# Mobile manipulator for rental: a driverless vehicle with a load rack and a six-axis collaborative arm

**Who needs it, and why**
- A rental firm lets it by the month to electronics plants that are short of hands.
- It fetches board magazines, carries them and sets them down at machines.
- Users change often, so it gets knocks, lorry journeys and repairs at customers' sites.
- 120 units a year.

**Loads and arm**
- Magazines 40 to 70 mm wide, up to 200 mm long, 180 to 250 mm high, up to 4 kg.
- At least six on board; any one can be taken without moving the others.
- Arm payload 10 kg over its whole reach, gripping tool and cameras included.
- Reach of at least 1,150 mm with the tool pointing down.
- A held magazine stays held if power fails.
- Tool face to ISO 9409-1-50-4-M6.

**Driving**
- At least 1.2 m/s; ramps up to 5 %.
- No wider than 950 mm; turns round in a 1,750 mm aisle.
- On a level floor, stops within 1 m of detecting a person.
- No more than 400 kg empty.

**Power**
- 7 hours per charge at an average of 400 W.
- Fits the firm's docks: two sprung contacts 246 mm apart, 110 mm above the floor, 50 N each, 58 V and 30 A.

**Environment and standards**
- Indoors; arm to IP54.
- ISO 3691-4 and ISO 10218-1, with safety functions to PL d.

**Service and transport**
- Batteries, outer covers and single arm joints are changed on site with hand tools; none weighs over 20 kg.
- The complete unit can be lifted by crane.

---

## What the magazines and the aisle ask for

The worst arm case is 10 kg held level at full stretch. The worst drive cases are a full stop from top speed and the foot of a 5 % ramp. The pieces add up to about 347 kg empty, so the drive is checked at 375 kg with magazines.

The cameras reach 43 mm past the inner face of the gripper's back stop. Neighbouring 200 mm magazines must therefore stand 243 mm apart lengthwise. Three staggered positions need 2 × 243 + 200 = 686 mm of lane.

| Choice | Taken | Alternative, and why it loses |
|---|---|---|
| Arm position | Rear, 472 mm behind the middle; lanes 773 mm long | Middle: (1,270 − 200) / 2 = 535 mm of deck on each side, under 686 |
| Steering | Two driven wheels at mid-length; the corners sweep 1,555 mm | Turning about an axle at the rear casters sweeps about 2,300 mm |
| Wheel mounting | Sprung swing arms | Fixed wheels hang 459 × 5 % / 2 = 11 mm clear at a ramp's foot |
| Joints | Three large, three small | Six large: see below |
| Gripper drive | Self-locking screw | A ball screw runs back without power unless it gets a brake |

Seven lanes at 81 mm pitch leave 78.7 mm free in each.

## Keeping the driven wheels pressed down

Four swivel casters carry the body. Each 200 mm drive wheel hangs on an arm pivoted 170 mm ahead of its axle, with ±6°, or 18 mm, of travel. A spring 320 mm from the pivot gives 290 N, so the wheel gets 290 × 320 / 170 = 546 N, plus about 100 N of drive weight.

- **Stopping:** The drives are capped at 1.2 m/s and brake at 1.1 m/s². 375 kg × 1.1 m/s² = 413 N, or 206 N a wheel. This force acts 100 mm below the pivot, so braking forwards takes 206 × 100 / 170 = 121 N off each wheel's 646. The floor must then give a friction of 206 / 525 = 0.39; braking at 1.7 m/s² would ask for 0.70. Each motor brakes with 21 N m of its rated 45.
- **Ramp:** 375 × 9.81 × 5 % = 184 N, plus about 75 N of rolling drag, is 13 N m a wheel.

Stronger springs would grip better but unload the casters. With the arm stretched rearward, the body's 261 kg hold 1,006 N m about the rear casters at their innermost swivel. The arm takes about 355 with the tool pointing outward, and the two drive wheels 2 × 646 × 0.389 = 503, which leaves about 148 N m.

## From the arm's foot to the floor

The arm's 430 N m peak goes through a milled pedestal and four M10 screws into a 15.88 mm plate welded between two frame tubes. Tilted diagonally, the most loaded screw sees 430 / 0.226 = 1.9 kN. The deck is only clamped between; its holes have 6 mm of extra float, so welding errors don't reach the arm's pins.

The chassis is a welded box with floor, webs and lid. Two 19.3 kg batteries stand in its front bay, against the arm's weight.

## Two joint cartridges for six axes

Each joint is a frameless motor, 100:1 strain wave gear, crossed roller bearing, brake, two encoders and driver board in a T-shaped casting. The parts bought for the drive weigh 4.8 kg in the large joint and 1.2 kg in the small. Large wrists would add 3.6 kg three times, at 1.18 to 1.30 m: 130 N m more at the shoulder, past its peak rating.

| Axis | Needed, N m | Rated / peak, N m |
|---|---|---|
| Base | acceleration only | 280 / 430 |
| Shoulder | 305 (estimate, tool down; 128 from the payload) | 280 / 430 |
| Elbow | about 130, tool outward | 160 / 230 |
| Wrists | 10 kg × 9.81 × 0.3 m = 29.4 | 52 / 56 |

The shoulder would be over its continuous rating at full stretch. A larger gear needs a larger barrel, so the controller instead bars poses where 10 kg would load it past 280 N m, whatever the arm holds. With the tool down that should leave the 1,150 mm asked for, at about 305 × 1,150 / 1,300 = 270 N m. Its brake holds 6 × 101 = 606 N m. The bearing's tilting limit still needs the supplier's confirmation.

The upper tube is 138 mm across, with 1.6 mm of wall at its bored ends: 430,000 / 23,100 = 19 MPa. The elbow joint's housing stands a quarter turn round on it.

Power and data run from board to board through a steel tube in each hollow rotor shaft, so none of these cables runs outside the arm. The same tube carries the output encoder's ring.

## Holding a magazine without power

One jaw moves on a miniature rail, opening from 36 to 86 mm between rubber pads. The Tr8 × 1.5 screw has a lead angle of 3.8°, against a friction angle of 5.9° at a friction of 0.1, and so locks itself. Rated grip is 200 N; at a friction of 0.5, two pads hold 200 N against 39 N of weight. The peak 250 N takes 0.21 N m, and the stepper gives 0.28.

## Power and stopping

Two 48 V, 35 Ah packs feed a fuse, an isolator and two contactors in series. Each takes 16 × 6 = 96 round cells of 6 Ah, 32 mm across and 70 mm long, which fill 5.4 of the case's 10.8 litres. With 30 Ah such a pack weighs 16.5 kg, so these come to about 16.5 × 35 / 30 = 19.3 kg each. Two scanners at opposite corners, bumpers, deck edges and three stop buttons go to a safety controller. A separate monitor watches both wheels through their own encoders, so a computer fault cannot defeat the stop. Leads to the swinging drives hang in free loops.

## Materials and processes at 120 a year

| Pieces | Material | Process, and what it asks |
|---|---|---|
| Chassis, load plate | S235 | Laser cut, corner posts sawn, welded, powder coated; flat blanks |
| Cabinet frame | S235 tube 40 × 3 | Sawn, welded; deck holes drilled afterwards |
| Covers, doors, overhangs | DC01, 1.52 mm | Laser cut, folded; reliefs beside the lips |
| Deck, dividers, equipment plates | 5052-H32 | Laser cut, dividers folded |
| Swing arms | S355 | Laser cut, then bored |
| Pivot pins, rotor shafts | 42CrMo4 | Turned, hardened, ground |
| Housings, elbow | A356 | Sand cast over one core; seats milled |
| Arm tubes | 6063-T6 | Drawn; ends bored for bonding |
| Pedestal, foot, joint flanges, most gripper pieces | 6061-T6 | Milled, turned, sawn or laser cut |
| Joint lids | PC-ABS | Moulded; 1° draft |

Motors, gears, batteries, sensors and controls are bought. The finger and corner sensors need shapes made to order.

## Assembly and site repairs

1. Weld and coat the chassis; fit drives, casters, floor electrics, covers and batteries.
2. Fit the equipment plates, bolt on the finished cabinet, then add scanners, light bands, overhangs, deck, pedestal and rack.
3. Build and zero each joint on the bench, then join the arm from the foot outward.
4. Add the gripper, calibrate, and test stops and tipping.

Three long bolts draw each spring cap down and let it up again, so no spring flies out. A battery leaves through a four-screw hatch and the door on its side. Each joint keeps its zero on its own board, so a spare goes in without a bench. Radial screws hold each link, under a rubber band everywhere but at the foot.

## Verdicts

| Target | Verdict |
|---|---|
| Six magazines, each free to take | Met: seven, but only when staggered |
| Magazine sizes | Widths met: jaws open from 36 to 86 mm; 40 mm ones must stand by the lane wall on the camera side. Heights not shown: under about 220 mm the finger sensor dips between the lane walls, about 1 mm clear at best, so its lower end must be slimmer |
| 4 kg magazine | Not shown: the tool takes 5 to 6 kg of the 10, which may leave nothing spare; it must be weighed, and its jaws and hook lightened if it passes 6 kg |
| 10 kg over whole reach | Not shown, even over the reach that the controller allows: 270 of 280 N m at 1,150 mm with the tool down is an estimate. Full stretch would take 305, and rather more with the tool pointing outward, so those poses are barred. If the weighed arm passes 280, the shoulder needs a larger gear and barrel |
| Reach 1,150 mm | To be tested: 612 + 572 + 116 = 1,300, but at 1,150 the shoulder's limit is only 4 % away by estimate, so the arm must be weighed |
| Grip without power; tool face | Met |
| 1.2 m/s | Met: 1.2, where the drives are capped |
| 5 % ramp | Met: 11 of 18 mm travel, 13 of 45 N m a wheel, and a friction of about 0.31 with the springs let out |
| Width; aisle | Met: 862 mm over the bumpers; 1,555 mm with the arm folded inside the outline |
| Stop within 1 m | To be tested: 0.24 + 0.65 = 0.89 m from 1.2 m/s at a friction of 0.39; stopping within 1 m needs about 0.33. From 1.4 m/s, 0.28 + 0.58 = 0.86 m would need 0.70, which a dusty floor may not give |
| 400 kg | Met by estimate, at about 347; to be weighed |
| 7 h | Met by estimate: 3,360 Wh / 400 W = 8.4 h when new, and 7 h until the packs have aged to 83 %, when they are due for exchange. Packs of 30 Ah would give 7.2 h when new, run almost flat, and fall short with age |
| Dock | Met: pads at 246 mm centres, 110 mm high, rated 60 V and 40 A; 50 N puts 50 × 60 / 227 = 13 MPa on each bracket |
| IP54; standards; PL d | Missed for ISO 3691-4: the scanners look out 281 to 319 mm up, over the 200 mm test body that it lays on the floor, so they must be moved below its top. The rest is to be tested; the safety firmware is still to be written |
| Site repairs under 20 kg | Missed for the cabinet's side and end panels, which are welded on; the doors come off once their hinge pins are driven out, the rest unscrews, and the heaviest is a battery of about 19.3 kg, to be weighed. The panels must be screwed to the frame, to each other and to the overhangs' bars, and the frame's stiffness without these welds worked out |
| Knocks; lorry journeys | Not shown: an arm rest and lashing points aren't in the model yet, and the shock loads must be worked out |
| Crane | To be tested: with two of the four M12 points carrying 400 kg, the lugs see 51 MPa and the frame's rail 2,000 × 212 / 5,100 = 83 MPa; the load plate under the frame's feet needs a lifting test |

Known trade-offs: the hook hangs 103 mm below the jaws, so low trays can only be picked at a table's edge. The tyre's press fit needs close limits on the hub. The motor cases are drawn with 0.04 mm of play in their housings; before release this fit must be set to the gear supplier's limit for centring.

Open points, none of them in the model yet:

- Holding up release: the screwed panels, lower scanners, slimmer finger sensor, arm rest, lashing points and the motor cases' fit.
- Due in the controllers before the first delivery: the safety firmware.

design.py (build123d, millimetres) builds the pieces and their assembly, and ends with product, the parts list, where each made piece names the folder of its shop programs. Its other words: bodies: what moves as one, the first standing still; joins: how the copies of a body hold; joints: a tree, each at 0 in the pose drawn; stops: copies that meet at the end of a range; couples: gears, screws, belts and cables; rolls: how it runs on the floor; springs: their two ends; cables: drawn only; order: each copy with the way it comes from, and how far; show: about six seconds of the product at work; along: threaded on before the wire is fixed; carries: the load of its use; yearly: how many are made in a year; spec: the ratings, loads, sizes and flows of such a product; drives: what moves each axis; tools: tool points with their payload; tolerances: datums, sizes and fits that matter, by piece. Part 1 of 5:

FILE: design.py
"""Mobile manipulator: a differential-drive base, a cabinet with a lane rack, and a six-axis arm with gripper and cameras."""
import math
from collections import defaultdict, namedtuple
from functools import cache
from types import SimpleNamespace

from build123d import *


# ---------------------------------------------------------------- stock
SHEET, STRIP, WEB, PLATE, HEAVY = 1.52, 3.04, 3.42, 4.76, 6.35
PAD, BAR = 9.53, 15.88
EDGE_BREAK = 0.3  # laser-cut metal is brushed to this before it is bent or coated, and the deck's rim is chamfered; it is drawn square
PITCH = {3: 0.5, 4: 0.7, 5: 0.8, 6: 1, 8: 1.25, 10: 1.5, 12: 1.75}
CLEAR = {3: 3.4, 4: 4.5, 5: 5.5, 6: 6.6, 8: 9, 10: 11, 12: 13.5}
SUNK_HEAD = 2.24  # ISO 10642 head, in diameters
BUTTON_HOLE = 22.3  # IEC 60947-5-1 panel hole
CLINCH_HOLE, WELD_COLLAR = 5.4, 12.5  # M4 self-clinching nut, DIN 929 M10 weld nut

# ---------------------------------------------------------------- base
HALF_W, HALF_L, CORNER_R = 410, 550, 120
FLOOR_Z, LID_Z, LOAD_TOP = 45, 265.5, 384.5
FLOOR_TOP, LID_TOP, LOAD_Z = FLOOR_Z + PLATE, LID_Z + PLATE, LOAD_TOP - HEAVY
BAND_POST, BAND_STUD, BAND_LEG_Y = 50, 6, -308  # the light band's legs hang on posts under the load plate
BAND_Z = LOAD_Z - BAND_POST - SHEET
FLOOR_IN, WEB_NOSE_H = 6, 50  # the floor plate's rim and the webs' noses back the bumpers
FLOOR_X, FLOOR_Y = HALF_W - FLOOR_IN, HALF_L - FLOOR_IN
FLOOR_WINDOWS = [((0, -385), (340, 100)), ((-110, 340), (140, 180)), ((-302, 260), (145, 90)), ((302, 260), (145, 90))]
WEB_X, WEB_Y, BULKHEAD_Y, PIVOT_WALL_Y, END_WALL_Y, RISER_Y = 205, 465, 326, -212, 452, 420
CORE_X, CORE_Y = 262, 435
LID_OPENING, LOAD_OPENING = (396, 852), (490, 852)
SCANNER_X, SCANNER_Y, SCANNER_BOLTS, POST_D, POST_WALL = 326, 478, (50, 20), 30, 3
LAMP_X, LAMP_Y, LAMP_HOLE = 150, 512, 16.2
CASTER_X, CASTER_Y, CASTER_H, CASTER_D, CASTER_TRAIL, CASTER_BOLTS = 305, 424, 128, 100, 35, (80, 60)
SHELF_X, SHELF_Y, CASTER_WELL = 385, 490, 180
SEAM_Y, LEG_Z, STEP_Y, COVER_Z, SKIRT_TOP = 294, 84, 355, 133, 145
SKIRT_IN = SHEET + 1.5
COVER_LIP, LIP_SCREW, END_LIP, LEG_LIP, LEG_LIP_Y, DRIVER_HOLE = 24, 13, 250, 36, -352, 6.5
STOP_X, STOP_Z, STOP_RECESS, STOP_DEPTH = 221, 181, (97, 57), 30
PORT_X, PORT_Z, PORT = 123, 110, (46, 24)
PORT_GAP, PORT_BACK, PORT_SCREW_Y, CONTACT = 3, -522, -513, (34, 12, 2)
CONTACT_BRACKET, CONTACT_WINDOW, CONTACT_BOLTS, CONTACT_FOOT_Y = (60, 55, 84), (26, 20), 42, -494
EYE_Z, EYE_H, EYE_FROM, EYE_ARC = 114, 20, 6, 20
BUMPER_Z, BUMPER_H, BUMPER_OUT = 41, 36, 24
BAND_SEAM_Y, LIGHT_Z, LIGHT_H, LIGHT_Y, LIGHT_X, LIGHT_TIP_X = 267, 360, 22, 284, 267, 161
LENS_T, LENS_H = 3, 32
SLIT, SLIT_W = ((40, 355), (133, 355), (147, 342), (224, 342)), 2.4
COVER_SCREWS = [(x, LIP_SCREW - HALF_L) for x in (-75, 75)] + [(s * (HALF_W - LIP_SCREW), LEG_LIP_Y) for s in (-1, 1)]
SIDE_SCREWS = [(HALF_W - LIP_SCREW, y) for y in (-260, -90, 90, 260)]
BAND_SCREWS = [(x, LIP_SCREW - HALF_L) for x in (-240, 0, 240)]
BAND_POSTS = [(s * (HALF_W - LIP_SCREW), BAND_LEG_Y) for s in (-1, 1)]
BAND_SIDE_SCREWS = [(HALF_W - LIP_SCREW, y) for y in (-220, 0, 220)]
PORT_HOLES = [(-16, PORT_SCREW_Y), (16, PORT_SCREW_Y)]
PORT_SCREWS = [(s * PORT_X + x, y) for s in (-1, 1) for x, y in PORT_HOLES]
CONTACT_FEET = [(s * PORT_X + k * CONTACT_BOLTS / 2, -CONTACT_FOOT_Y) for s in (-1, 1) for k in (-1, 1)]

# ---------------------------------------------------------------- wheel drive
WHEEL_D, WHEEL_W, WHEEL_X, RIM_D = 200, 50, 333, 170
ARM_X, PIVOT_Y, SWING = 300, -170, 6  # 18 mm up and down at the axle; the foot of a 5 % ramp asks for 11
GEARMOTOR_L, GEARMOTOR_W, WELL_GAP = 250, 80, 8
AXLE_Z = WHEEL_D / 2
GEAR_PILOT, GEAR_PCD, AXLE_D, AXLE_END, KEY_W, KEY_TOP = 60, 70, 20, 66, 6, 12.5  # 80 mm planetary gear, DIN 6885 key
PIN_D, PIN_SEAT, BLOCK_T, BLOCK_W, BLOCK_GAP, BLOCK_BOLTS = 20, 24, 20, 70, 18, 46
SPRING_Y, SPRING_Z, SPRING_D, SPRING_WIRE, SPRING_COILS, SPRING_FREE, TONGUE_Z = 150, 115, 50, 4.5, 11, 229, 185  # 290 N: grip for 1.1 m/s2 at a friction of 0.39, and all casters stay down at full reach
SPRING_CAP_D, SPRING_CAP_T, SPRING_CAP_PCD, SPRING_GUIDE, TONGUE_TIP = 76, 7, 66, 34, 16
DRAW_M, DRAW_L = 5, 90  # the caps' bolts reach 83 past the cap, and the spring is slack after 74
PIN_PRESS, TYRE_PRESS, ROOT_R = 0.05, 0.09, 0.5
TYRE_SEAT_LIMITS = [0, 0.04]  # the hub's rim is never under size, so the tyre's H7 band is always tight
SPRING_X, TAIL_Y = ARM_X + BAR / 2, SPRING_Y + 30
BLOCK_X = (ARM_X - BLOCK_GAP - BLOCK_T, ARM_X + BAR + BLOCK_GAP)

# ---------------------------------------------------------------- cabinet
DECK_TOP, NOSE_Y, KNEE_Z, CHIN_Y, CHIN_Z = 1025, 635, 692, 565, 597
FRONT_Y, REAR_Y, SHELL_R, SHELL_Z, SHELL_LAP = -552, 512, 92, 387.5, 30
DECK_Z, SHELL_TOP = DECK_TOP - PLATE, CHIN_Z - 2
# Deck and overhangs lap over the side panels' edges, so the weldment's width may stray. The deck's holes over welded threads and pins have float.
PANEL_TOP, PANEL_IN, DECK_FLOAT = DECK_Z - 1, SHEET + 0.5, 6
TUBE, TUBE_WALL, TUBE_R, FRAME_Y, RAIL_L = 40, 3, 4, 380, 1256
FRAME_X, RAIL_Z = HALF_W - SHEET - TUBE / 2, DECK_Z - TUBE / 2
CROSS_Y = (-480, -40, 352, 592)
FOOT_X, FOOT_W, FOOT_BOLT_X, FOOT_BOLT_Y = 312, 70, 335, 18
DOOR_W, DOOR_H, DOOR_Z, DOOR_GAP, DOOR_DEPTH = 668, 477, 695.5, 2, 18
HINGE_IN, HINGE_DEPTH, HINGE_PIN, LUG_GAPS = 14, 10, 5, (0.1, 1)  # the door rests on its lower lug
LATCH_Y, LATCH, LATCH_STUDS = 268, (36, 114), 140
SCREEN_Z, SCREEN, SCREEN_CUT, SCREEN_BOLTS = 838, (296, 188), (260, 160), (278, 120)
PANEL_SCREW_X, PANEL_BAR_W, TOP_BAR_Z, SLOPE_BAR, CAMERA_DOWN = 270, 22, 969, 29, 73
EDGE_Z, EDGE_H, EDGE_OUT, EDGE_SCREWS = 1003, 33, 26, (-300, 0, 300)
FAN, FAN_BOLTS, FAN_LOW_Z = 120, 105, 490
BUTTON_Y, BUTTON_X, BUTTON_PITCH = -595, -228, 137
PLUGS, PLUG_D, EYE_M = [(x, y) for x in (-330, 330) for y in (-592, 552)], 36, 12  # the plugs close the threads for four lifting eyes
Fitting = namedtuple("Fitting", "height depth places")
FITTING_Z, REAR_FITTINGS = 915, {
    "Antenna": Fitting(5, 14, (-330, 330)), "Charging socket": Fitting(20, 36, (-240,)),
    "Key switch": Fitting(12, 42, (150,)), "Release button": Fitting(14, 42, (210,)), "Buzzer": Fitting(8, 36, (270,))}
DECK_SCREWS = (-615, -220, 175, 570)
RIVET_NUT, DECK_HOLE, DECK_WINDOWS = (6, 10), 50, ((-260, (616, 390)), (132, (616, 294)))  # under the rack plate
TRIM_L, TRAYS = 480, {  # front, rear and half width
    "Computer plate": (-522, -320, 270), "Battery hatch": (-314, -115, 270), "Rail plate": (-70, 105, 330), "Controller plate": (165, 440, 270)}
DIN_Y, DIN_L, DIN_SCREWS = 20, 640, (-220, 0, 220)  # EN 60715 rail 35 x 7.5
LOOM_Y, GALLERY_X, OVERHEAD_Z, LEAD_HOLE, EDGE_LEAD_X = 115, 205, 900, 6, -40

# ---------------------------------------------------------------- rack and pedestal
LANES, LANE, LANE_X, RACK_TOP = 7, 81, -261, 1117
RACK_X, RACK_FRONT, RACK_REAR, LANE_END = 343, -538, 333, 236
RACK_Z, DIVIDER_T, DIVIDER_SCREWS = DECK_TOP + HEAVY, 2.28, (-470, -260, -50, 160)
LANE_FLOOR, END_FOOT, FOOT_SCREWS = LANE - 0.5, 42, (14, 31, 66)  # each divider's foot is the floor of its lane
RACK_SCREW_X, RACK_SCREW_Y, BY_SENSOR_Y = 321, (-450, -205, 40, 285), 220  # on the right the last screw stands before the sensor
RACK_SCREWS = [(-RACK_SCREW_X, y) for y in RACK_SCREW_Y] + [(RACK_SCREW_X, min(y, BY_SENSOR_Y)) for y in RACK_SCREW_Y]
FENCE_X, FENCE_T, FENCE_SCREWS = 351, 1.9, [(x, RACK_FRONT - 15) for x in (-275, 275)]
HOOD_AT, HOOD, HOOD_SCREWS = (261, 303), (152, 42, 95), 110
HOOD_LEAD_HOLE = 20
PEDESTAL_Y, PEDESTAL, PEDESTAL_H, PEDESTAL_BORE, PEDESTAL_BOLTS = 472, 200, 80, 130, (160, 160)
PEDESTAL_SINK, PEDESTAL_PINS, PEDESTAL_PIN_L = (18, 11), [(-82, 0), (82, 0)], 24
PIN_SLOT, PIN_DEPTH = (11, 8.05), 12  # pedestal and foot: one pin places each; the other only clocks it, in a slot along their line
FOOT_D, FOOT_PCD, FOOT_T, FOOT_BORE, FOOT_PIN, FOOT_PLUG_Z = 190, 170, 10, 70, 8, 25  # arm foot: four M8 and two pins on PCD 170
FOOT_RIM, FOOT_POCKET = 16, 15
LEAD_SLOT, LEAD_SLOT_DEPTH = 8, 10  # open to the spigot's end, it passes over the service plug's lead

# ---------------------------------------------------------------- arm
SHOULDER_H, UPPER_ARM, FOREARM, ELBOW_OFFSET, ELBOW_NECK, TOOL_FACE = 120, 612, 572, 68, 124.5, 92
ELBOW_CLOCKING = 90  # the elbow housing stands a quarter turn round on the upper arm's tube
POSE = (152.5, 159.5, 284.5, 200, 326, 198)
SEAM_GAP, TUBE_T, CAP_WALL, GASKET_T, GASKET_GAP, BOARD_T = 1, 2, 3, 3, 2, 1.6
CAP_DRAFT = math.tan(math.radians(1))
FLANGE_D, FLANGE_PCD, FLANGE_PILOT, FLANGE_PIN, TOOL_SOCKET_Z = 63, 50, 31.5, 6, -21  # ISO 9409-1-50-4-M6
RATIO = 101  # 100:1 strain wave gear with the circular spline as output
HEAD_W, OUTPUT_RING = 13, (6.5, 12.5)  # the encoders' read head, and the output ring's place in it
CLIP_T, CLIP_GROOVE, CLIP_DEPTH, CLIP_END = 1.2, 1.3, 0.5, 3  # DIN 471
KEY_PIN, KEY_SLOT, KEY_ANGLE, KEY_OUT = (4, 10), 4.05, 90, 3  # one pin clocks each spigot in its socket
TUBE_SKIM, GLUE_GAP = 0.4, 0.1  # the drawn tubes' ends are bored true


def joint_size(**sizes):
    """A joint's sizes, and the heights of its stack from the branch's axis."""
    j = SimpleNamespace(**sizes)
    j.mouth_z, j.output_z, j.branch_x = SEAM_GAP / 2 - j.seam, -SEAM_GAP / 2 - j.seam, j.branch - SEAM_GAP / 2
    j.spline_z = j.output_z + j.collar - j.recess
    j.race_z = j.spline_z + j.spline_w
    j.brim_z = j.race_z + j.race_w
    j.case_z = j.brim_z + j.brim
    j.ledge_z = j.case_z + j.case_flange
    j.stator_z = j.ledge_z + j.end_room
    j.plate_z = j.stator_z + j.stator_w + j.end_room + 1
    j.brake_z = j.plate_z + 7
    j.head_z = j.brake_z + j.brake_w
    j.shield_z = j.head_z + HEAD_W
    j.board_z = j.brake_z + j.spacer
    j.boss_z = j.board_z + BOARD_T + j.top_spacer
    j.guard_z, j.guard_top, j.guard_seat = j.spline_z - j.web + 1.5, j.shield_z + 4, j.guard_d - 1
    j.front_clip_z, j.front_shoulder = j.spline_z + 4, j.race_z - 1
    j.rear_shoulder, j.rear_clip_z = j.brake_z + 0.5, j.head_z + 3
    return j


LARGE = joint_size(
    name="Large", radius=79, wall=4.5, seam=84, branch=101, branch_r=77, blend=6, window=60, window_z=18,
    rim_z=49, rim_slant=25, top_z=83, top_slant=10, cap_edge=8,
    socket=138, spigot=16, spigot_bore=116, collar=7, recess=2, web=8, band=15, band_stretch=1.2, radial=8, radial_m=6, radial_l=20, cord=2, groove=2.5,
    gear=32, gear_d=142, gear_pcd=132, gear_m=5, gear_l=40, spline_d=110, spline_w=17, output_pcd=100, output_l=35,
    flex_d=82, race_d=118, race_w=21, brim=4, ledge=12, case_d=120, case_flange=5, hub_d=48, end_room=3,
    stator_d=104, stator_bore=62, stator_w=36, shaft_d=25, end_d=23, flats=21.5, shaft_bore=18, bearing="6805", bearing_d=37,
    brake_d=84, brake_w=16, brake_pcd=72, m=4, brake_l=40, spacer_pcd=112, spacer=35, top_spacer=8,
    board_d=124, board_flat=53, board_hole=30, guard_d=16, guard_bore=13, guard_bearing=(21, 23), tube_d=138, tube_collar=8, lap=30, tube_pin=135, tube_twist=-ELBOW_CLOCKING,
    core=3.6, motor_cable=7, motor_plug=47, side_plug=(46, 11), centre_plug=22, plug_peg=(-52.4, -20.8), peg_d=1.8)
SMALL = joint_size(
    name="Small", radius=48, wall=4, seam=52, branch=64, branch_r=46, blend=4, window=36, window_z=15,
    rim_z=40, rim_slant=16, top_z=76, top_slant=6, cap_edge=7,
    socket=84, spigot=11, spigot_bore=70, collar=5.5, recess=1.5, web=6, band=11, band_stretch=1, radial=12, radial_m=4, radial_l=10, cord=1.5, groove=2,
    gear=20, gear_d=90, gear_pcd=84, gear_m=3, gear_l=30, spline_d=70, spline_w=11.5, output_pcd=62, output_l=25,
    flex_d=51, race_d=75, race_w=14, brim=3, ledge=10, case_d=74, case_flange=4, hub_d=42, end_room=2,
    stator_d=60, stator_bore=37, stator_w=22, shaft_d=20, end_d=18, flats=17, shaft_bore=14.5, bearing="6804", bearing_d=32,
    brake_d=54, brake_w=11, brake_pcd=46, m=3, brake_l=35, spacer_pcd=67, spacer=33, top_spacer=8,
    board_d=82, board_flat=31, board_hole=22, guard_d=13, guard_bore=10, guard_bearing=(18, 19.5), tube_d=96, tube_collar=3, lap=22, tube_pin=90, tube_twist=0,
    core=2.8, motor_cable=3, motor_plug=34, side_plug=(26, 9), centre_plug=17, plug_peg=(0, -24), peg_d=3)
BEARING_W, SHIM_T, END_FLOAT, SHAFT_FIT, HUB_PLAY, SPACER_STUD = 7, 0.5, 0.05, 0.01, 0.03, 12
FLAT_PLAY = 0.1  # off the rotor shaft's flats; the hubs centre on its round, and retaining compound fills this play
GUARD_BEARING_W, GUARD_BEARING_FLANGE, GUARD_PRESS = 4, 0.8, 0.04  # F6702 and F6701
HEAT_PAD, HEAT_PAD_R = (14, 24, 3.5), 33  # under the large bridge
GEAR_SCREWS, OUTPUT_SCREWS = 12, 16  # hat-type strain wave unit
MOTOR_LEAD, BRAKE_LEAD, ENCODER_LEAD, RING_SCREW = 210, 90, 122, 205  # degrees from the branch
UPPER_TUBE_L = UPPER_ARM - 2 * (LARGE.branch_x + LARGE.tube_collar)
FOREARM_TUBE_L = FOREARM - ELBOW_NECK - SMALL.branch_x - 2 * SMALL.tube_collar
FOOT_H = SHOULDER_H + LARGE.output_z

# ---------------------------------------------------------------- gripper, from the tool flange's face
DRUM_D, DRUM_H, DRUM_LID, DRUM_STEP, DRUM_PCD = 166, 103, 9, 3, 146
DRUM_FLOOR = DRUM_LID - DRUM_H
STROKE, OPENING = 50, 18  # 36 to 86 between the pads; open, the moving pad lies flush with the hook
CLOSING = STROKE - OPENING
SLIDE_X, SLIDE_L, SLIDE_T, SLIDE_END, SLIDE_LEG, SLIDE_RIM = 28, 25, 17, -131, 16, 14
GUIDE_Y, GUIDE_L, GUIDE_H, GUIDE_SCREWS = -28, 135, 13, (-50, -25, 0, 25, 50)  # MGN12 rail
CARRIAGE_L, CARRIAGE_BOLTS, CARRIAGE_PITCH = 34.7, (15, 20), 45  # two MGN12C take the jaw's moment as 0.9 kN each, of their 3.9 kN
SCREW_Y, STEPPER, STEPPER_X, STEPPER_L, SCREW_D, LEAD = 16, 42, -19, 52, 8, 1.5  # Tr8 x 1.5 locks itself, and takes 0.21 N m for 250 N
NUT_D, NUT_L, NUT_FLANGE, NUT_PCD = 12, 18, (25, 3), 19
STEPPER_BOLTS, STEPPER_PILOT, BRACKET_T, BRACKET_SCREWS = (31, 31), 22, 7.94, 16  # NEMA 17
NECK_W, NECK_SCREWS, NECK_SLOT, CUTTER_R = 36, 20, 44, 5.5  # the moving jaw's neck runs in a slot of the palm
PILLAR_D, PILLAR_Y, PALM_TOP = 36, 44, -143
JAW_GAP, JAW_T, JAW_W, JAW_END, JAW_SCREWS = 72, 20, 124, -218, 72
FINGER_X, FINGER_W, FINGER_T, FINGER_END, FINGER_SCREWS = -81, 45, 12, -297, 24
FINGER_SEAMS, FINGER_SEAM = (-272, -279), (1.6, 0.5)
HOOK, HOOK_X, HOOK_EAR, RUBBER_T, JAW_PAD = (48, 114, 22), -76, (10, 14), 2, (96, 56)
HOOK_SEAM_Z, HOOK_HOLE, HOOK_HOLE_Y, PAD_HOLE, PALM_HOLE = 14, 5, 38, 7, (-28, -46)
CAMERA, CAMERA_Z, READER, READER_Z = (60, 210, 70), -221, (34, 140, 48), -217
CAMERA_WINDOW, WINDOW_WAIST = (40, 196), (30, 70)
BAR_Z, PALM_Z, FINGER_Y = SLIDE_END - PAD, PALM_TOP - BAR, FINGER_T / 2 - JAW_W / 2
FIXED_JAW_X, CAMERA_X, JAW_FRONT = JAW_GAP / 2 + JAW_T / 2, JAW_GAP / 2 + JAW_T, FINGER_T + 1 - JAW_W / 2

# ---------------------------------------------------------------- electrics
PACK, PACKS, PLINTH, PACK_PLUG = (186, 184, 331), [(-97, -220), (97, -220)], (150, 148, 8), (8, 300)
PACK_PAD, PACK_PADS = (30, 20, 5), [(68, -70), (68, 70)]  # the hatch presses them by a quarter
Unit = namedtuple("Unit", "size m places")
FLOOR_UNITS = {
    "Wheel driver": Unit((150, 100, 45), 4, [(-105, 150), (105, 150)]),
    "Charge relay": Unit((56, 60, 60), 4, [(130, 330)]),
    "Inertial unit": Unit((44, 44, 22), 4, [(0, 300)])}
TRAY_UNITS = {
    "Arm controller": Unit((450, 170, 150), 4, [(0, 280)]),
    "Computer": Unit((260, 160, 90), 4, [(0, -421)])}
RAIL_UNITS = {
    "Speed monitor": Unit((23, 96, 115), 0, [(-307, DIN_Y)]),
    "Safety controller": Unit((90, 110, 115), 0, [(-250, DIN_Y)]),
    "Network switch": Unit((50, 110, 90), 0, [(-178, DIN_Y)]),
    "IO module": Unit((60, 100, 75), 0, [(-121, DIN_Y)]),
    "Converter": Unit((60, 125, 113), 0, [(-57, DIN_Y)]),
    "Terminal block": Unit((70, 70, 50), 0, [(11, DIN_Y)]),
    "Precharge relay": Unit((24, 80, 90), 0, [(59, DIN_Y)]),
    "Contactor": Unit((45, 80, 90), 0, [(96, DIN_Y), (145, DIN_Y)]),
    "Fuse block": Unit((96, 90, 70), 0, [(220, DIN_Y)]),
    "Isolator": Unit((36, 85, 75), 0, [(290, DIN_Y)])}
EAR, EAR_T = 18, 3
ToolUnit = namedtuple("ToolUnit", "size angle sockets")
TOOL_UNIT_R, TOOL_EAR, TOOL_PLUG, TOOL_UNITS = 24, 8, (11, 6, 4), {  # they lie flat on the drum's lid, which takes their heat
    "Tool converter": ToolUnit((32, 76, 21), 180, ("switch", "logic", "motor", "spare", "plus", "minus")),
    "Gripper driver": ToolUnit((36, 60, 16), 0, ("sensor", "supply", "tool", "logic", "motor", "encoder", "bus")),
    "Tool switch": ToolUnit((34, 46, 14), 90, ("arm", "supply", "reader", "camera"))}


# ================================================================ features that the pieces share
UP, DOWN, LEFT, RIGHT, FRONT, REAR = (Vector(v) for v in ((0, 0, 1), (0, 0, -1), (-1, 0, 0), (1, 0, 0), (0, -1, 0), (0, 1, 0)))
ON_BASE = (Align.CENTER, Align.CENTER, Align.MIN)
HALF_TURN = Rot(0, 0, 180)
Bore = namedtuple("Bore", "place d depth kind sink through")


def on(x, y, z, out=UP, along=None):
    """A place on a face that looks toward out."""
    return Plane((x, y, z), x_dir=along, z_dir=out).location


def spots(points, z, out=UP):
    return [on(x, y, z, out) for x, y in points]


def grid(sizes, x=0, y=0):
    return [(x + i * sizes[0] / 2, y + k * sizes[1] / 2) for i in (-1, 1) for k in (-1, 1)]


def polar(r, angle):
    return r * math.cos(math.radians(angle)), r * math.sin(math.radians(angle))


def ring(count, d, start=None):
    return [polar(d / 2, (180 / count if start is None else start) + 360 * k / count) for k in range(count)]


def both_ends(points):
    return [*points, *((-x, -y) for x, y in points)]


def radial(j, r):
    """The radial screws of a socket whose face lies at z = 0."""
    return [on(x, y, -j.spigot / 2, (x, y, 0)) for x, y in ring(j.radial, 2 * r)]


def key_pin(j):
    """Where the clocking pin enters a spigot whose shoulder lies at z = 0."""
    return Rot(0, 0, KEY_ANGLE) * on(j.socket / 2, 0, -j.spigot / 2, RIGHT)


def outline(corners):
    """A face through corners (x, y), (x, y, chamfer) or (x, y, -radius)."""
    points, rounds = [], []
    for before, here, after in zip(corners[-1:] + corners[:-1], corners, corners[1:] + corners[:1]):
        spot, ease = Vector(here[:2]), here[2] if len(here) > 2 else 0
        points += [spot + (Vector(other[:2]) - spot).normalized() * ease for other in (before, after)] if ease > 0 else [spot]
        rounds += [(spot, -ease)] if ease < 0 else []
    face = Face(Wire.make_polygon(points))
    for spot, radius in rounds:
        face = face.fillet_2d(radius, [face.vertices().sort_by_distance(spot)[0]])
    return face if face.normal_at().Z > 0 else -face


def bent(points, t, r=None):
    """The section of a sheet: one face runs through points, the metal lies to its left, r is the inside radius."""
    r, points = r or t, [Vector(p) for p in points]
    lefts = [(b - a).normalized().rotate(Axis.Z, 90) for a, b in zip(points, points[1:])]
    mitres = [lefts[0], *((m + n) / (1 + m.dot(n)) for m, n in zip(lefts, lefts[1:])), lefts[-1]]
    turns = [None, *(m.cross(n).Z > 0 for m, n in zip(lefts, lefts[1:])), None]
    near = [(p.X, p.Y, 0 if left is None else -r - t * left) for p, left in zip(points, turns)]
    far = [(*tuple(p + m * t)[:2], 0 if left is None else -r - t * (not left)) for p, m, left in zip(points, mitres, turns)]
    return outline(near + far[::-1])


def block(x, y, z, mode=Mode.ADD):
    """A box between (from, to) along each axis."""
    with Locations(tuple((a + b) / 2 for a, b in (x, y, z))):
        Box(*(abs(b - a) for a, b in (x, y, z)), mode=mode)


def rod(d, z, x=0, y=0, mode=Mode.ADD):
    with Locations((x, y, min(z))):
        Cylinder(d / 2, abs(z[1] - z[0]), align=ON_BASE, mode=mode)


def turn(part, corners):
    """Revolves the half section (radius, z) about z."""
    part.section = outline(corners)
    revolve(Plane.XZ * part.section, Axis.Z)


def sleeve(bore, d, z, ease=0.3):
    return [(bore / 2, z[0], ease), (d / 2, z[0], ease), (d / 2, z[1], ease), (bore / 2, z[1], ease)]


def lip(edge, inward, length, reach=COVER_LIP, up=UP, t=SHEET):
    """Folds a lip inward from the middle of a wall's outer edge, with a relief at each end."""
    plane = Plane(edge, x_dir=inward, z_dir=inward.cross(up))
    extrude(plane * outline([(-1, 1), (-1, -2 * t - 1.5), (t + 1, -2 * t - 1.5), (t + 1, 1)]), length / 2 + 2, both=True, mode=Mode.SUBTRACT)
    extrude(plane * bent([(reach, 0), (0, 0), (0, -4 * t)], t), length / 2, both=True)


def bores(part, places, d, depth, kind="drill", sink=0, through=True):
    """Drilled, tapped, fine-tapped (pitch 1) or reamed holes; a blind one ends in the drill's point."""
    core = d - PITCH[d] if kind == "tap" else d
    mouth = [(sink / 2 + 0.5, 0.5), (d / 2, (d - sink) / 2)] if sink else [(d / 2, 0.5)]
    floor = depth + (3 * PITCH[d] if kind == "tap" else 0)
    end = [(d / 2, -depth), (0, -depth)] if through else [(d / 2, -depth), *([(core / 2, -depth), (core / 2, -floor)] if kind == "tap" else []), (0, -floor - 0.3 * core)]
    tool = Solid.revolve(Plane.XZ * outline([(0, 0.5), *mouth, *end]), 360, Axis.Z)
    add([place * tool for place in places], mode=Mode.SUBTRACT)
    part.bores = getattr(part, "bores", []) + [Bore(place, d, depth, kind, sink, through) for place in places]


def tapped(part, places, m, depth, through=True):
    bores(part, places, m, depth, "tap", through=through)


def countersunk(part, places, m, depth, below=0):
    bores(part, places, CLEAR[m], depth, sink=SUNK_HEAD * m + 2 * below)


def finished(part):
    """The piece, with its half section and its list of holes."""
    piece = part.part
    piece.half_section, piece.bores = getattr(part, "section", None), getattr(part, "bores", [])
    return piece


def round_holes(points, d):
    with Locations(*points):
        Circle(d / 2, mode=Mode.SUBTRACT)


def windows(points, size, r=10):
    with Locations(*points):
        RectangleRounded(*size, r, mode=Mode.SUBTRACT)


def unit_screws(unit):
    """The holes in a unit's two ears."""
    width, length, _ = unit.size
    across = [k * width for k in ((-0.38, 0.38) if width > 100 else (0,))]
    return [(round(x), s * (length + EAR) / 2) for x in across for s in (-1, 1)]


def tray_screws(name):
    front, rear, half = TRAYS[name]
    return [(s * (half - 8), y) for s in (-1, 1) for y in (front + 30, rear - 30)]


def unit_holes(unit):
    return [(x + u, y + v) for x, y in unit.places for u, v in unit_screws(unit)]


def wrap(inset, end_y, t=SHEET):
    """The plan of a sheet that wraps the front of the base, inset from its outline."""
    x, y = HALF_W - inset, HALF_L - inset
    return bent([(-x, -end_y), (-x, -y), (x, -y), (x, -end_y)], t, CORNER_R - inset - t)


def swung(y, z, angle):
    """The height of a point of the swing arm after it has swung."""
    a = math.radians(angle)
    return AXLE_Z + (y - PIVOT_Y) * math.sin(a) + (z - AXLE_Z) * math.cos(a)


# ================================================================ chassis, one weldment
BLOCK_SCREWS = [(s * (x + BLOCK_T / 2), PIVOT_Y + k * BLOCK_BOLTS / 2) for s in (-1, 1) for x in BLOCK_X for k in (-1, 1)]
SPRINGS = [(-SPRING_X, SPRING_Y), (SPRING_X, SPRING_Y)]
SPRING_CAP_SCREWS = [(x + u, y + v) for x, y in SPRINGS for u, v in ring(3, SPRING_CAP_PCD, 90)]
SCANNERS = both_ends([(-SCANNER_X, -SCANNER_Y)])
SCANNER_SCREWS = [p for x, y in SCANNERS for p in grid(SCANNER_BOLTS, x, y)]
FRAME_BOLTS = [(s * FOOT_BOLT_X, e * FRAME_Y + k * FOOT_BOLT_Y) for s in (-1, 1) for e in (-1, 1) for k in (-1, 1)]
LAMPS = [(-LAMP_X, -LAMP_Y), (LAMP_X, -LAMP_Y)]
BAY_H, CORE_H = LID_Z - FLOOR_TOP, LOAD_Z - LID_TOP


def make_floor_plate():
    """The swing arms and their motors dip through it, and the batteries' plinths stand in it."""
    with BuildPart() as part:
        with BuildSketch():
            RectangleRounded(2 * FLOOR_X, 2 * FLOOR_Y, CORNER_R - FLOOR_IN)
            round_holes(grid((2 * CASTER_X, 2 * CASTER_Y)), CASTER_WELL)
            sides = [(-FLOOR_X, 0), (FLOOR_X, 0)]
            windows(sides, (2 * (FLOOR_X - ARM_X + WELL_GAP), WHEEL_D))
            windows(sides, (2 * (FLOOR_X - ARM_X + GEARMOTOR_L + WELL_GAP), GEARMOTOR_W + 2 * WELL_GAP))
            windows(PACKS, (PLINTH[0] + 1, PLINTH[1] + 1))
            for place, size in FLOOR_WINDOWS:
                windows([place], size, 20)
            round_holes(BLOCK_SCREWS, CLEAR[8])
        extrude(amount=PLATE)
        bores(part, spots(both_ends(COVER_SCREWS), PLATE), CLEAR[4], PLATE)
        tapped(part, spots(PORT_SCREWS, PLATE), 4, PLATE)
        tapped(part, spots(CONTACT_FEET, PLATE), 5, PLATE)
        for unit in FLOOR_UNITS.values():
            tapped(part, spots(unit_holes(unit), PLATE), unit.m, PLATE)
    return finished(part)


def make_web():
    with BuildPart() as part:
        with BuildSketch():
            Rectangle(2 * WEB_Y, BAY_H, align=(Align.CENTER, Align.MIN))
            Rectangle(2 * FLOOR_Y, WEB_NOSE_H, align=(Align.CENTER, Align.MIN))
            windows([(0, 0)], (116, 230), 15)
            windows([(-140, BAY_H / 2), (140, BAY_H / 2)], (110, 130), 25)
            windows([(-270, BAY_H / 2), (270, BAY_H / 2)], (80, 130), 25)
            windows([(-RISER_Y, 140), (RISER_Y, 140)], (60, 70), 25)
        extrude(amount=WEB)
    return finished(part)


def make_bulkhead():
    width = SHELF_X - WEB_X - WEB
    with BuildPart() as part:
        with BuildSketch():
            Rectangle(width, BAY_H, align=(Align.MIN, Align.MIN))
            windows([(width / 2, 152)], (130, 90), 20)
            windows([(width / 2, 38)], (120, 40), 15)
        extrude(amount=WEB)
    return finished(part)


def make_end_wall():
    with BuildPart() as part:
        with BuildSketch():
            Rectangle(2 * WEB_X, BAY_H, align=(Align.CENTER, Align.MIN))
            windows([(-100, BAY_H / 2), (100, BAY_H / 2)], (150, 150), 25)
        extrude(amount=WEB)
    return finished(part)


def make_caster_shelf():
    x0, x1, y0, y1 = WEB_X + WEB - CASTER_X, SHELF_X - CASTER_X, BULKHEAD_Y + WEB - CASTER_Y, SHELF_Y - CASTER_Y
    with BuildPart() as part:
        extrude(outline([(x0, y0), (x1, y0), (x1, y1, -40), (x0, y1)]), HEAVY)
        tapped(part, spots(grid(CASTER_BOLTS), HEAVY), 6, HEAVY)
    return finished(part)


def make_chassis_lid():
    with BuildPart() as part:
        with BuildSketch():
            RectangleRounded(2 * HALF_W - 2, 2 * HALF_L - 2, CORNER_R - 1)
            windows([(0, 0)], LID_OPENING, 2)
            round_holes(SPRINGS, SPRING_D + 5)
            round_holes(LAMPS, LAMP_HOLE)
        extrude(amount=PLATE)
        countersunk(part, spots(both_ends(COVER_SCREWS + SIDE_SCREWS), PLATE), 4, PLATE)
        tapped(part, spots(SPRING_CAP_SCREWS, PLATE), DRAW_M, PLATE)
    return finished(part)


def make_core_side():
    with BuildPart() as part:
        with BuildSketch():
            Rectangle(2 * CORE_Y, CORE_H, align=(Align.CENTER, Align.MIN))
        extrude(amount=WEB)
    return finished(part)


def make_core_end():
    with BuildPart() as part:
        with BuildSketch():
            Rectangle(2 * (CORE_X - WEB), CORE_H, align=(Align.CENTER, Align.MIN))
            windows([(-190, 82), (190, 82)], (90, 30))
        extrude(amount=WEB)
    return finished(part)


def make_corner_post():
    with BuildPart() as part:
        with BuildSketch():
            Circle(POST_D / 2)
            Circle(POST_D / 2 - POST_WALL, mode=Mode.SUBTRACT)
        extrude(amount=CORE_H)
    return finished(part)


def make_load_plate():
    with BuildPart() as part:
        with BuildSketch():
            RectangleRounded(2 * HALF_W - 7, 2 * HALF_L - 7, CORNER_R - 3.5)
            windows([(0, 0)], LOAD_OPENING, 15)
            round_holes(SPRINGS, SPRING_CAP_D + 10)
            round_holes(FRAME_BOLTS, WELD_COLLAR + 0.1)
            round_holes(both_ends(COVER_SCREWS + SIDE_SCREWS), DRIVER_HOLE)  # the driver reaches the covers' screws through these
            round_holes(both_ends([(SCANNER_X, -SCANNER_Y)]), 10)
        extrude(amount=HEAVY)
        countersunk(part, spots(SCANNER_SCREWS, HEAVY), 4, HEAVY)
        bores(part, spots(both_ends(BAND_POSTS), HEAVY), CLEAR[4], HEAVY)
        tapped(part, spots(both_ends(BAND_SCREWS + BAND_SIDE_SCREWS), HEAVY), 4, HEAVY)
        tapped(part, spots([p for name in TRAYS for p in tray_screws(name)], HEAVY), 5, HEAVY)
    return finished(part)


# ================================================================ running gear
def make_swing_arm():
    """Drawn about the axle; its tail meets the floor plate at full droop."""
    a = math.radians(SWING)
    tail = (FLOOR_TOP - AXLE_Z + (TAIL_Y - PIVOT_Y) * math.sin(a)) / math.cos(a)
    seat, tongue, root, tip = SPRING_Z - AXLE_Z, TONGUE_Z - AXLE_Z, SPRING_GUIDE / 2, TONGUE_TIP / 2
    with BuildPart() as part:
        with BuildSketch():
            add(outline([(PIVOT_Y - 24, -24, -20), (-45, -41, -40), (35, -41, -40), (SPRING_Y - 40, tail, -40), (TAIL_Y, tail), (TAIL_Y, seat),
                         (SPRING_Y + root, seat), (SPRING_Y + tip, tongue), (SPRING_Y - tip, tongue), (SPRING_Y - root, seat), (SPRING_Y - 40, seat),
                         (35, 46, -40), (-45, 46, -40), (PIVOT_Y - 24, 24, -20)]))
            round_holes([(0, 0)], GEAR_PILOT)
            round_holes([(PIVOT_Y, 0)], PIN_SEAT)
        extrude(amount=BAR)
        chamfer([e for e in part.edges().filter_by(GeomType.CIRCLE) if abs(e.radius - PIN_SEAT / 2) < 0.01], ROOT_R)
        bores(part, spots(ring(4, GEAR_PCD), BAR), CLEAR[6], BAR)
    return finished(part)


def make_pivot_pin():
    """From the swing arm's inner face; pressed in the arm, running in two bushes."""
    r, seat, inner, outer = PIN_D / 2 - 0.02, (PIN_SEAT + PIN_PRESS) / 2, 2.1 - BLOCK_GAP, BAR + BLOCK_GAP - 2.1
    with BuildPart() as part:
        turn(part, [(0, inner - 22), (r, inner - 22, 1), (r, inner, -ROOT_R), (14, inner, 0.5), (14, 0, 0.5), (seat, 0, -ROOT_R), (seat, BAR - 1), (seat - 0.25, BAR),
                    (seat - 0.25, outer, 0.3), (r, outer, -ROOT_R), (r, outer + 22, 1), (0, outer + 22)])
    return finished(part)


def make_pivot_block():
    base = FLOOR_TOP - AXLE_Z
    with BuildPart() as part:
        extrude(outline([(-BLOCK_W / 2, base), (BLOCK_W / 2, base), (BLOCK_W / 2, 22, -20), (-BLOCK_W / 2, 22, -20)]), BLOCK_T)
        round_seat = outline([(0, 0), (PIN_SEAT / 2, 0), (PIN_SEAT / 2, BLOCK_T - 0.5), (PIN_SEAT / 2 + 0.5, BLOCK_T), (0, BLOCK_T)])
        revolve(Plane.XZ * round_seat, Axis.Z, mode=Mode.SUBTRACT)
        tapped(part, [on(s * BLOCK_BOLTS / 2, base, BLOCK_T / 2, FRONT) for s in (-1, 1)], 8, 18, through=False)
    return finished(part)


def make_bush():
    with BuildPart() as part:
        turn(part, [(PIN_D / 2, -18, 0.3), (PIN_SEAT / 2 + 0.02, -18, 0.5), (PIN_SEAT / 2 + 0.02, 0), (15, 0), (15, 2), (PIN_D / 2, 2, 0.5)])
    return finished(part)


def make_spring():
    with BuildPart() as part:
        turn(part, sleeve(SPRING_D - 2 * SPRING_WIRE, SPRING_D, (0, LID_TOP - SPRING_Z), 0))
    return finished(part)


def make_spring_cap():
    """Its spigot guides the spring and stops the arm's tongue at full bump.
    Three bolts, threaded to the head, start in the lid while the spring is slack; taken in turn, they draw the cap down and let it up again."""
    end, r = swung(SPRING_Y + TONGUE_TIP / 2, TONGUE_Z, SWING) - LID_TOP, SPRING_GUIDE / 2
    with BuildPart() as part:
        turn(part, [(0, end), (r, end, 1), (r, 0), (SPRING_CAP_D / 2, 0, 0.5), (SPRING_CAP_D / 2, SPRING_CAP_T, 1), (0, SPRING_CAP_T)])
        bores(part, spots(ring(3, SPRING_CAP_PCD, 90), SPRING_CAP_T), CLEAR[DRAW_M], SPRING_CAP_T)
    return finished(part)


def make_gearmotor():
    """From the gear's mounting face."""
    with BuildPart() as part:
        with BuildSketch():
            RectangleRounded(GEARMOTOR_W, GEARMOTOR_W, 10)
        extrude(amount=-22)
        rod(78, (-100, -22))
        with BuildSketch(Plane.XY.offset(-100)):
            RectangleRounded(GEARMOTOR_W, GEARMOTOR_W, 8)
        extrude(amount=100 - GEARMOTOR_L)
        rod(GEAR_PILOT - 0.04, (0, 4))
        rod(30.2, (-30, 4), mode=Mode.SUBTRACT)
        block((-14, 14), (40, 56), (-235, -195))
        bores(part, spots(ring(4, GEAR_PCD), 0), 6, 18)
    return finished(part)


def make_gearmotor_shaft():
    hub = WHEEL_X - ARM_X
    with BuildPart() as part:
        turn(part, [(0, -29.9), (15, -29.9), (15, hub), (AXLE_D / 2 - 0.01, hub), (AXLE_D / 2 - 0.01, AXLE_END - 1, 0.5), (0, AXLE_END - 1)])
        block((0, KEY_TOP), (0.02 - KEY_W / 2, KEY_W / 2 - 0.02), (hub + 2, AXLE_END - 3))
        bores(part, [on(0, 0, AXLE_END - 1)], 6, 16)
    return finished(part)


def make_wheel_hub():
    """From its inner face; the tyre is pressed on against the shoulder."""
    seat, rim, boss = AXLE_D / 2, (RIM_D + TYRE_PRESS) / 2, AXLE_END - WHEEL_X + ARM_X
    with BuildPart() as part:
        turn(part, [(seat, 0, 0.5), (rim + 3, 0, 0.5), (rim + 3, 3), (rim, 3), (rim, WHEEL_W, 1), (rim - 9, WHEEL_W, 1), (rim - 14, boss, -4), (seat, boss, 0.5)])
        block((0, KEY_TOP + 0.3), (-KEY_W / 2, KEY_W / 2), (0, boss), mode=Mode.SUBTRACT)
        bores(part, spots(ring(6, 92), boss), 25, boss)
    return finished(part)


def make_tyre():
    with BuildPart() as part:
        turn(part, [(RIM_D / 2, 3, 0.6), (WHEEL_D / 2, 3, -5), (WHEEL_D / 2, WHEEL_W, -5), (RIM_D / 2, WHEEL_W)])
    return finished(part)


def make_end_washer():
    with BuildPart() as part:
        turn(part, sleeve(CLEAR[6], 32, (0, 3)))
    return finished(part)


def make_caster_plate():
    """From its mounting face."""
    with BuildPart() as part:
        with BuildSketch():
            RectangleRounded(CASTER_BOLTS[0] + 22, CASTER_BOLTS[1] + 22, 10)
            round_holes(grid(CASTER_BOLTS), CLEAR[6])
        extrude(amount=-4)
        turn(part, [(0, -4), (30, -4), (30, -10), (10, -10), (10, -16), (15, -16), (15, -19), (0, -19)])
    return finished(part)


def make_caster_fork():
    axle = CASTER_D / 2 - CASTER_H
    with BuildPart() as part:
        extrude(Plane.YZ * outline([(-26, -10.1), (30, -10.1), (CASTER_TRAIL + 15, axle - 12, -10), (CASTER_TRAIL - 14, axle - 12, -10)]), 21, both=True)
        block((-17, 17), (-60, 60), (-100, -15.9), mode=Mode.SUBTRACT)
        rod(66, (-15.9, -10.1))
        rod(20.2, (-20, -10), mode=Mode.SUBTRACT)
        with Locations(on(0, CASTER_TRAIL, axle, RIGHT)):
            Cylinder(6, 48)
    return finished(part)


def make_caster_wheel():
    r = CASTER_D / 2
    with BuildPart() as part:
        turn(part, [(6.05, -16.8), (14, -16.8), (16, -10), (r - 14, -10), (r - 12, -16), (r, -16, -5), (r, 16, -5), (r - 12, 16), (r - 14, 10), (16, 10), (14, 16.8), (6.05, 16.8)])
    return finished(part)


# ================================================================ covers of the base
def make_end_cover():
    with BuildPart() as part:
        extrude(Pos(0, 0, LEG_Z) * wrap(0, SEAM_Y + 1), LID_Z - LEG_Z)
        extrude(Plane.YZ * outline([(-HALF_L - 5, 0), (-STEP_Y + 8, 0), (-STEP_Y + 8, LEG_Z), (-STEP_Y, COVER_Z, -14), (-HALF_L - 5, COVER_Z)]), HALF_W + 5, both=True, mode=Mode.SUBTRACT)
        with BuildSketch(Plane.XZ.offset(HALF_L)):
            with Locations((STOP_X, STOP_Z)):
                SlotOverall(*STOP_RECESS)
        extrude(amount=5, both=True, mode=Mode.SUBTRACT)
        lip((0, -HALF_L, LID_Z), REAR, END_LIP)
        for inward in (LEFT, RIGHT):
            lip((-inward.X * HALF_W, LEG_LIP_Y, LID_Z), inward, LEG_LIP)
        for x, y in COVER_SCREWS:
            rod(CLINCH_HOLE, (LID_Z - 3, LID_Z), x, y, Mode.SUBTRACT)
    return finished(part)


def make_side_cover():
    """It hangs on the lid, and its lower lips slide under the floor plate."""
    low = FLOOR_Z - SHEET
    with BuildPart() as part:
        extrude(Plane.YZ.offset(HALF_W - SHEET) * outline([(1 - SEAM_Y, low), (-118, low), (-106, low + 10), (106, low + 10), (118, low), (SEAM_Y - 1, low),
                                                           (SEAM_Y - 1, LID_Z), (1 - SEAM_Y, LID_Z)]), SHEET)
        lip((HALF_W, 0, LID_Z), LEFT, 560)
        for y in (-205, 205):
            lip((HALF_W, y, low), LEFT, 150, COVER_LIP + 3, DOWN)
        for x, y in SIDE_SCREWS:
            rod(CLINCH_HOLE, (LID_Z - 3, LID_Z), x, y, Mode.SUBTRACT)
    return finished(part)


def corner_sector(side, radii, turns, z):
    """A piece of a ring about a front corner's centre; turns count from the front."""
    section = Plane.XZ * outline([(radii[0], z[0]), (radii[1], z[0]), (radii[1], z[1]), (radii[0], z[1])])
    start = -90 + (turns[0] if side > 0 else -turns[1])
    return Pos(side * (HALF_W - CORNER_R), CORNER_R - HALF_L) * Rot(0, 0, start) * Solid.revolve(section, turns[1] - turns[0], Axis.Z)


def bumper_screws(inset):
    z = BUMPER_Z + BUMPER_H / 2
    return [on(x, inset - HALF_L, z, REAR) for x in (-250, 0, 250)] + [on(-way.X * (HALF_W - inset), -385, z, way) for way in (LEFT, RIGHT)]


def make_skirt():
    low = FLOOR_Z - SHEET
    with BuildPart() as part:
        extrude(Pos(0, 0, low) * wrap(SKIRT_IN, SEAM_Y + 1), SKIRT_TOP - low)
        with BuildSketch(Plane.XZ.offset(HALF_L)):
            with Locations((-PORT_X, PORT_Z), (PORT_X, PORT_Z)):
                RectangleRounded(*PORT, 4)
        extrude(amount=5, both=True, mode=Mode.SUBTRACT)
        add([corner_sector(s, (CORNER_R - 8, CORNER_R), (EYE_FROM, EYE_FROM + EYE_ARC), (EYE_Z - EYE_H / 2, EYE_Z + EYE_H / 2)) for s in (-1, 1)], mode=Mode.SUBTRACT)
        lip((0, SKIRT_IN - HALF_L, low), REAR, END_LIP, up=DOWN)
        for inward in (LEFT, RIGHT):
            lip((-inward.X * (HALF_W - SKIRT_IN), LEG_LIP_Y, low), inward, LEG_LIP, up=DOWN)
        for x, y in COVER_SCREWS:
            rod(CLINCH_HOLE, (low, FLOOR_Z), x, y, Mode.SUBTRACT)
        with Locations(*bumper_screws(SKIRT_IN)):
            Cylinder(CLEAR[4] / 2, 8, mode=Mode.SUBTRACT)
        with Locations(on(EDGE_LEAD_X, SKIRT_IN - HALF_L, BUMPER_Z + BUMPER_H / 2, REAR)):
            Cylinder(LEAD_HOLE / 2, 8, mode=Mode.SUBTRACT)
    return finished(part)

def make_bumper():
    x, y, r, top = HALF_W - SKIRT_IN, HALF_L - SKIRT_IN, CORNER_R - SKIRT_IN, BUMPER_Z + BUMPER_H
    nose = outline([(0, BUMPER_Z), (BUMPER_OUT, BUMPER_Z, -13), (BUMPER_OUT, BUMPER_Z + 15), (BUMPER_OUT - 2, BUMPER_Z + 17), (BUMPER_OUT, BUMPER_Z + 19), (BUMPER_OUT, top, -15), (0, top)])
    with BuildPart() as part:
        with BuildLine() as path:
            FilletPolyline((x, -SEAM_Y - 1), (x, -y), (-x, -y), (-x, -SEAM_Y - 1), radius=r)
        sweep(Plane.XZ.offset(SEAM_Y + 1) * Pos(x, 0) * nose, path.line)
        bores(part, bumper_screws(SKIRT_IN), 4, 9)
    return finished(part)


def make_corner_sensor():
    inner = CORNER_R - SKIRT_IN - SHEET
    with BuildPart() as part:
        add(corner_sector(1, (inner - 14, inner), (EYE_FROM - 3, EYE_FROM + EYE_ARC + 3), (-EYE_H / 2 - 3, EYE_H / 2 + 3)))
    return finished(part)


PORT_FACE = SKIRT_IN + SHEET - HALF_L


def port_body(foot, nose):
    """A block behind the skirt, with its nose in the skirt's window."""
    x, z = (size / 2 - PORT_GAP for size in PORT)
    block((-27, 27), (PORT_FACE + PORT_GAP, PORT_BACK), (foot, PORT_Z + 16))
    block((-x, x), (nose, PORT_FACE + PORT_GAP), (PORT_Z - z, PORT_Z + z))


def make_floor_sensor():
    with BuildPart() as part:
        port_body(FLOOR_TOP, PORT_FACE + 1)
        block((-27, 27), (PORT_BACK, PORT_SCREW_Y + 7), (FLOOR_TOP, FLOOR_TOP + EAR_T))
        bores(part, spots(PORT_HOLES, FLOOR_TOP + EAR_T), CLEAR[4], EAR_T)
    return finished(part)


def contact_screws(y):
    return [on(s * CONTACT_BOLTS / 2, y, PORT_Z, REAR) for s in (-1, 1)]


def make_contact_block():
    """Its back lies on the bracket, so the dock's push only compresses it."""
    with BuildPart() as part:
        port_body(PORT_Z - 16, PORT_FACE - SHEET)
        add(make_charging_contact(), mode=Mode.SUBTRACT)
        bores(part, contact_screws(PORT_BACK), 4, 9)
    return finished(part)


def make_contact_bracket():
    """A steel angle behind the pad, with a window for its lug."""
    width, foot, height = CONTACT_BRACKET
    with BuildPart() as part:
        extrude(Plane.YZ * bent([(PORT_BACK, FLOOR_TOP + height), (PORT_BACK, FLOOR_TOP), (PORT_BACK + foot, FLOOR_TOP)], PLATE), width / 2, both=True)
        with BuildSketch(on(0, PORT_BACK, PORT_Z, REAR, RIGHT)):
            RectangleRounded(*CONTACT_WINDOW, 4)
        extrude(amount=PLATE, mode=Mode.SUBTRACT)
        bores(part, contact_screws(PORT_BACK + PLATE), CLEAR[4], PLATE)
        bores(part, [on(s * CONTACT_BOLTS / 2, CONTACT_FOOT_Y, FLOOR_TOP + PLATE) for s in (-1, 1)], CLEAR[5], PLATE)
    return finished(part)


def make_charging_contact():
    """A pad that stands proud of the skirt for the dock's sprung collector, a bar through the block, and a lug behind it."""
    (width, height, thickness), nose = CONTACT, PORT_FACE - SHEET
    with BuildPart() as part:
        block((-width / 2, width / 2), (nose - thickness, nose), (PORT_Z - height / 2, PORT_Z + height / 2))
        block((-5, 5), (nose, PORT_BACK), (PORT_Z - 2, PORT_Z + 2))
        block((-8, 8), (PORT_BACK, PORT_BACK + thickness), (PORT_Z - height / 2, PORT_Z + height / 2))
    return finished(part)


def make_stop_cup():
    """From the cover's inner face, z outward."""
    length, width = STOP_RECESS
    with BuildPart() as part:
        with BuildSketch():
            SlotOverall(length + 14, width + 14)
        extrude(amount=-2.5)
        with BuildSketch():
            SlotOverall(length + 5, width + 5)
        extrude(amount=-STOP_DEPTH - 3)
        with BuildSketch():
            SlotOverall(length, width)
        extrude(amount=-STOP_DEPTH, mode=Mode.SUBTRACT)
        rod(BUTTON_HOLE, (-STOP_DEPTH - 3, 0), mode=Mode.SUBTRACT)
    return finished(part)


def make_band_end():
    """Only its middle lip lies on the load plate. The legs' lips and posts pass under the plate, so it slides off with the cabinet in place."""
    top, low, high = LOAD_TOP + SHEET, LIGHT_Z - LIGHT_H / 2, LIGHT_Z + LIGHT_H / 2
    with BuildPart() as part:
        extrude(Pos(0, 0, BAND_Z) * wrap(0, BAND_SEAM_Y + 0.5), top - BAND_Z)
        for s in (-1, 1):
            front = [(HALF_W + 5, low), (LIGHT_X, low), (LIGHT_X - 11, LIGHT_Z), (LIGHT_TIP_X + 11, LIGHT_Z), (LIGHT_TIP_X, high), (HALF_W + 5, high)]
            extrude(Plane.XZ.offset(LIGHT_Y + 30) * outline([(s * x, z) for x, z in front]), HALF_L, mode=Mode.SUBTRACT)
            slit = [(s * x, z - SLIT_W / 2) for x, z in SLIT] + [(s * (x + 1), z + SLIT_W / 2) for x, z in SLIT[::-1]]
            extrude(Plane.XZ.offset(HALF_L) * outline(slit), 3, both=True, mode=Mode.SUBTRACT)
        extrude(Plane.YZ * outline([(-LIGHT_Y - 35, low), (-LIGHT_Y - 18, low), (-LIGHT_Y, high), (-LIGHT_Y - 35, high)]), HALF_W + 5, both=True, mode=Mode.SUBTRACT)
        lip((0, -HALF_L, top), REAR, 540)
        for inward in (LEFT, RIGHT):
            lip((-inward.X * HALF_W, BAND_LEG_Y, BAND_Z), inward, LEG_LIP, up=DOWN)
        for x, y in BAND_POSTS:
            rod(CLINCH_HOLE, (BAND_Z, BAND_Z + SHEET), x, y, Mode.SUBTRACT)
        for x, y in BAND_SCREWS:
            rod(CLEAR[4], (LOAD_TOP, top), x, y, Mode.SUBTRACT)
    return finished(part)


def make_band_side():
    top = LOAD_TOP + SHEET
    with BuildPart() as part:
        extrude(Plane.XZ * bent([(HALF_W, BAND_Z), (HALF_W, top), (HALF_W - COVER_LIP, top)], SHEET), BAND_SEAM_Y - 0.5, both=True)
        for x, y in BAND_SIDE_SCREWS:
            rod(CLEAR[4], (LOAD_TOP, top), x, y, Mode.SUBTRACT)
    return finished(part)


def corner_strip(inset, t, short):
    x, y = HALF_W - inset, HALF_L - inset
    return bent([(LIGHT_TIP_X - 9 + short, -y), (x, -y), (x, 9 - LIGHT_Y - short)], t, CORNER_R - inset - t)


def make_light_lens():
    with BuildPart() as part:
        extrude(corner_strip(SHEET, LENS_T, 0), LENS_H / 2, both=True)
    return finished(part)


def make_led_strip():
    with BuildPart() as part:
        extrude(corner_strip(SHEET + LENS_T, 2, 8), 6, both=True)
    return finished(part)


def make_scanner():
    """It hangs from the load plate, with its window in the slot."""
    slot = BAND_Z - LOAD_Z
    with BuildPart() as part:
        with BuildSketch():
            RectangleRounded(70, 70, 9)
        extrude(amount=slot + 2)
        turn(part, [(0, slot + 2), (34, slot + 2), (34, slot - 6), (29, slot - 8), (33, slot - 46), (33, slot - 52, -3), (0, slot - 52)])
        bores(part, spots(grid(SCANNER_BOLTS), 0), 4, 9)
    return finished(part)


def make_lamp():
    with BuildPart() as part:
        turn(part, [(0, -30), (8, -30), (8, 0), (11, 0), (11, 3), (8.5, 3), (8.5, 8, -4), (0, 8)])
    return finished(part)


def make_panel_nut(d):
    with BuildPart() as part:
        with BuildSketch():
            RegularPolygon(d / 2 + 2, 6, major_radius=False)
            Circle(d / 2, mode=Mode.SUBTRACT)
        extrude(amount=4)
    return finished(part)


# ================================================================ electrics
def make_unit(unit):
    """A boxed unit with two ears, and its plugs on top."""
    width, length, height = unit.size
    with BuildPart() as part:
        with BuildSketch():
            RectangleRounded(width, length + 2 * EAR, 5)
            round_holes(unit_screws(unit), CLEAR[unit.m])
        extrude(amount=EAR_T)
        with BuildSketch():
            RectangleRounded(width, length, 4)
        extrude(amount=height - 10)
        block((-0.35 * width, 0.35 * width), (-10, 10), (height - 10, height))
    return finished(part)


def make_battery():
    """It stands by its plinth in the floor plate; its handle lies sunk in its top, and its plug looks to the rear."""
    width, length, height = PACK
    with BuildPart() as part:
        with BuildSketch():
            RectangleRounded(width, length, 6)
        extrude(amount=height)
        with BuildSketch():
            RectangleRounded(*PLINTH[:2], 10)
        extrude(amount=-PLINTH[2])
        chamfer(part.edges().group_by(Axis.Z)[0], 2)
        with BuildSketch(Plane.XY.offset(height)):
            RectangleRounded(130, 95, 12)
        extrude(amount=-60, mode=Mode.SUBTRACT)
        with Locations(on(0, 0, height - 12, RIGHT)):
            Cylinder(10, 140)
        block((-28, 28), (length / 2, length / 2 + PACK_PLUG[0]), (PACK_PLUG[1] - 10, PACK_PLUG[1] + 10))
    return finished(part)


def make_pad(size):
    with BuildPart() as part:
        Box(*size, align=ON_BASE)
    return finished(part)


def make_din_rail():
    with BuildPart() as part:
        hat = [(12.5, 1), (12.5, 7.5), (17.5, 7.5), (17.5, 6.5), (13.5, 6.5), (13.5, 0)]
        extrude(Plane.YZ * outline(hat + [(-y, z) for y, z in hat[::-1]]), DIN_L / 2, both=True)
        for x in DIN_SCREWS:
            rod(CLEAR[4], (0, 1), x, 0, Mode.SUBTRACT)
    return finished(part)


def make_rail_unit(unit):
    """A unit whose foot clips over the rail's edges."""
    width, length, height = unit.size
    with BuildPart() as part:
        block((-width / 2, width / 2), (-length / 2, length / 2), (3, height - 14))
        block((-width / 2, width / 2), (-22, 22), (height - 14, height))
        block((-width, width), (-17.5, 17.5), (0, 7.5), Mode.SUBTRACT)
    return finished(part)
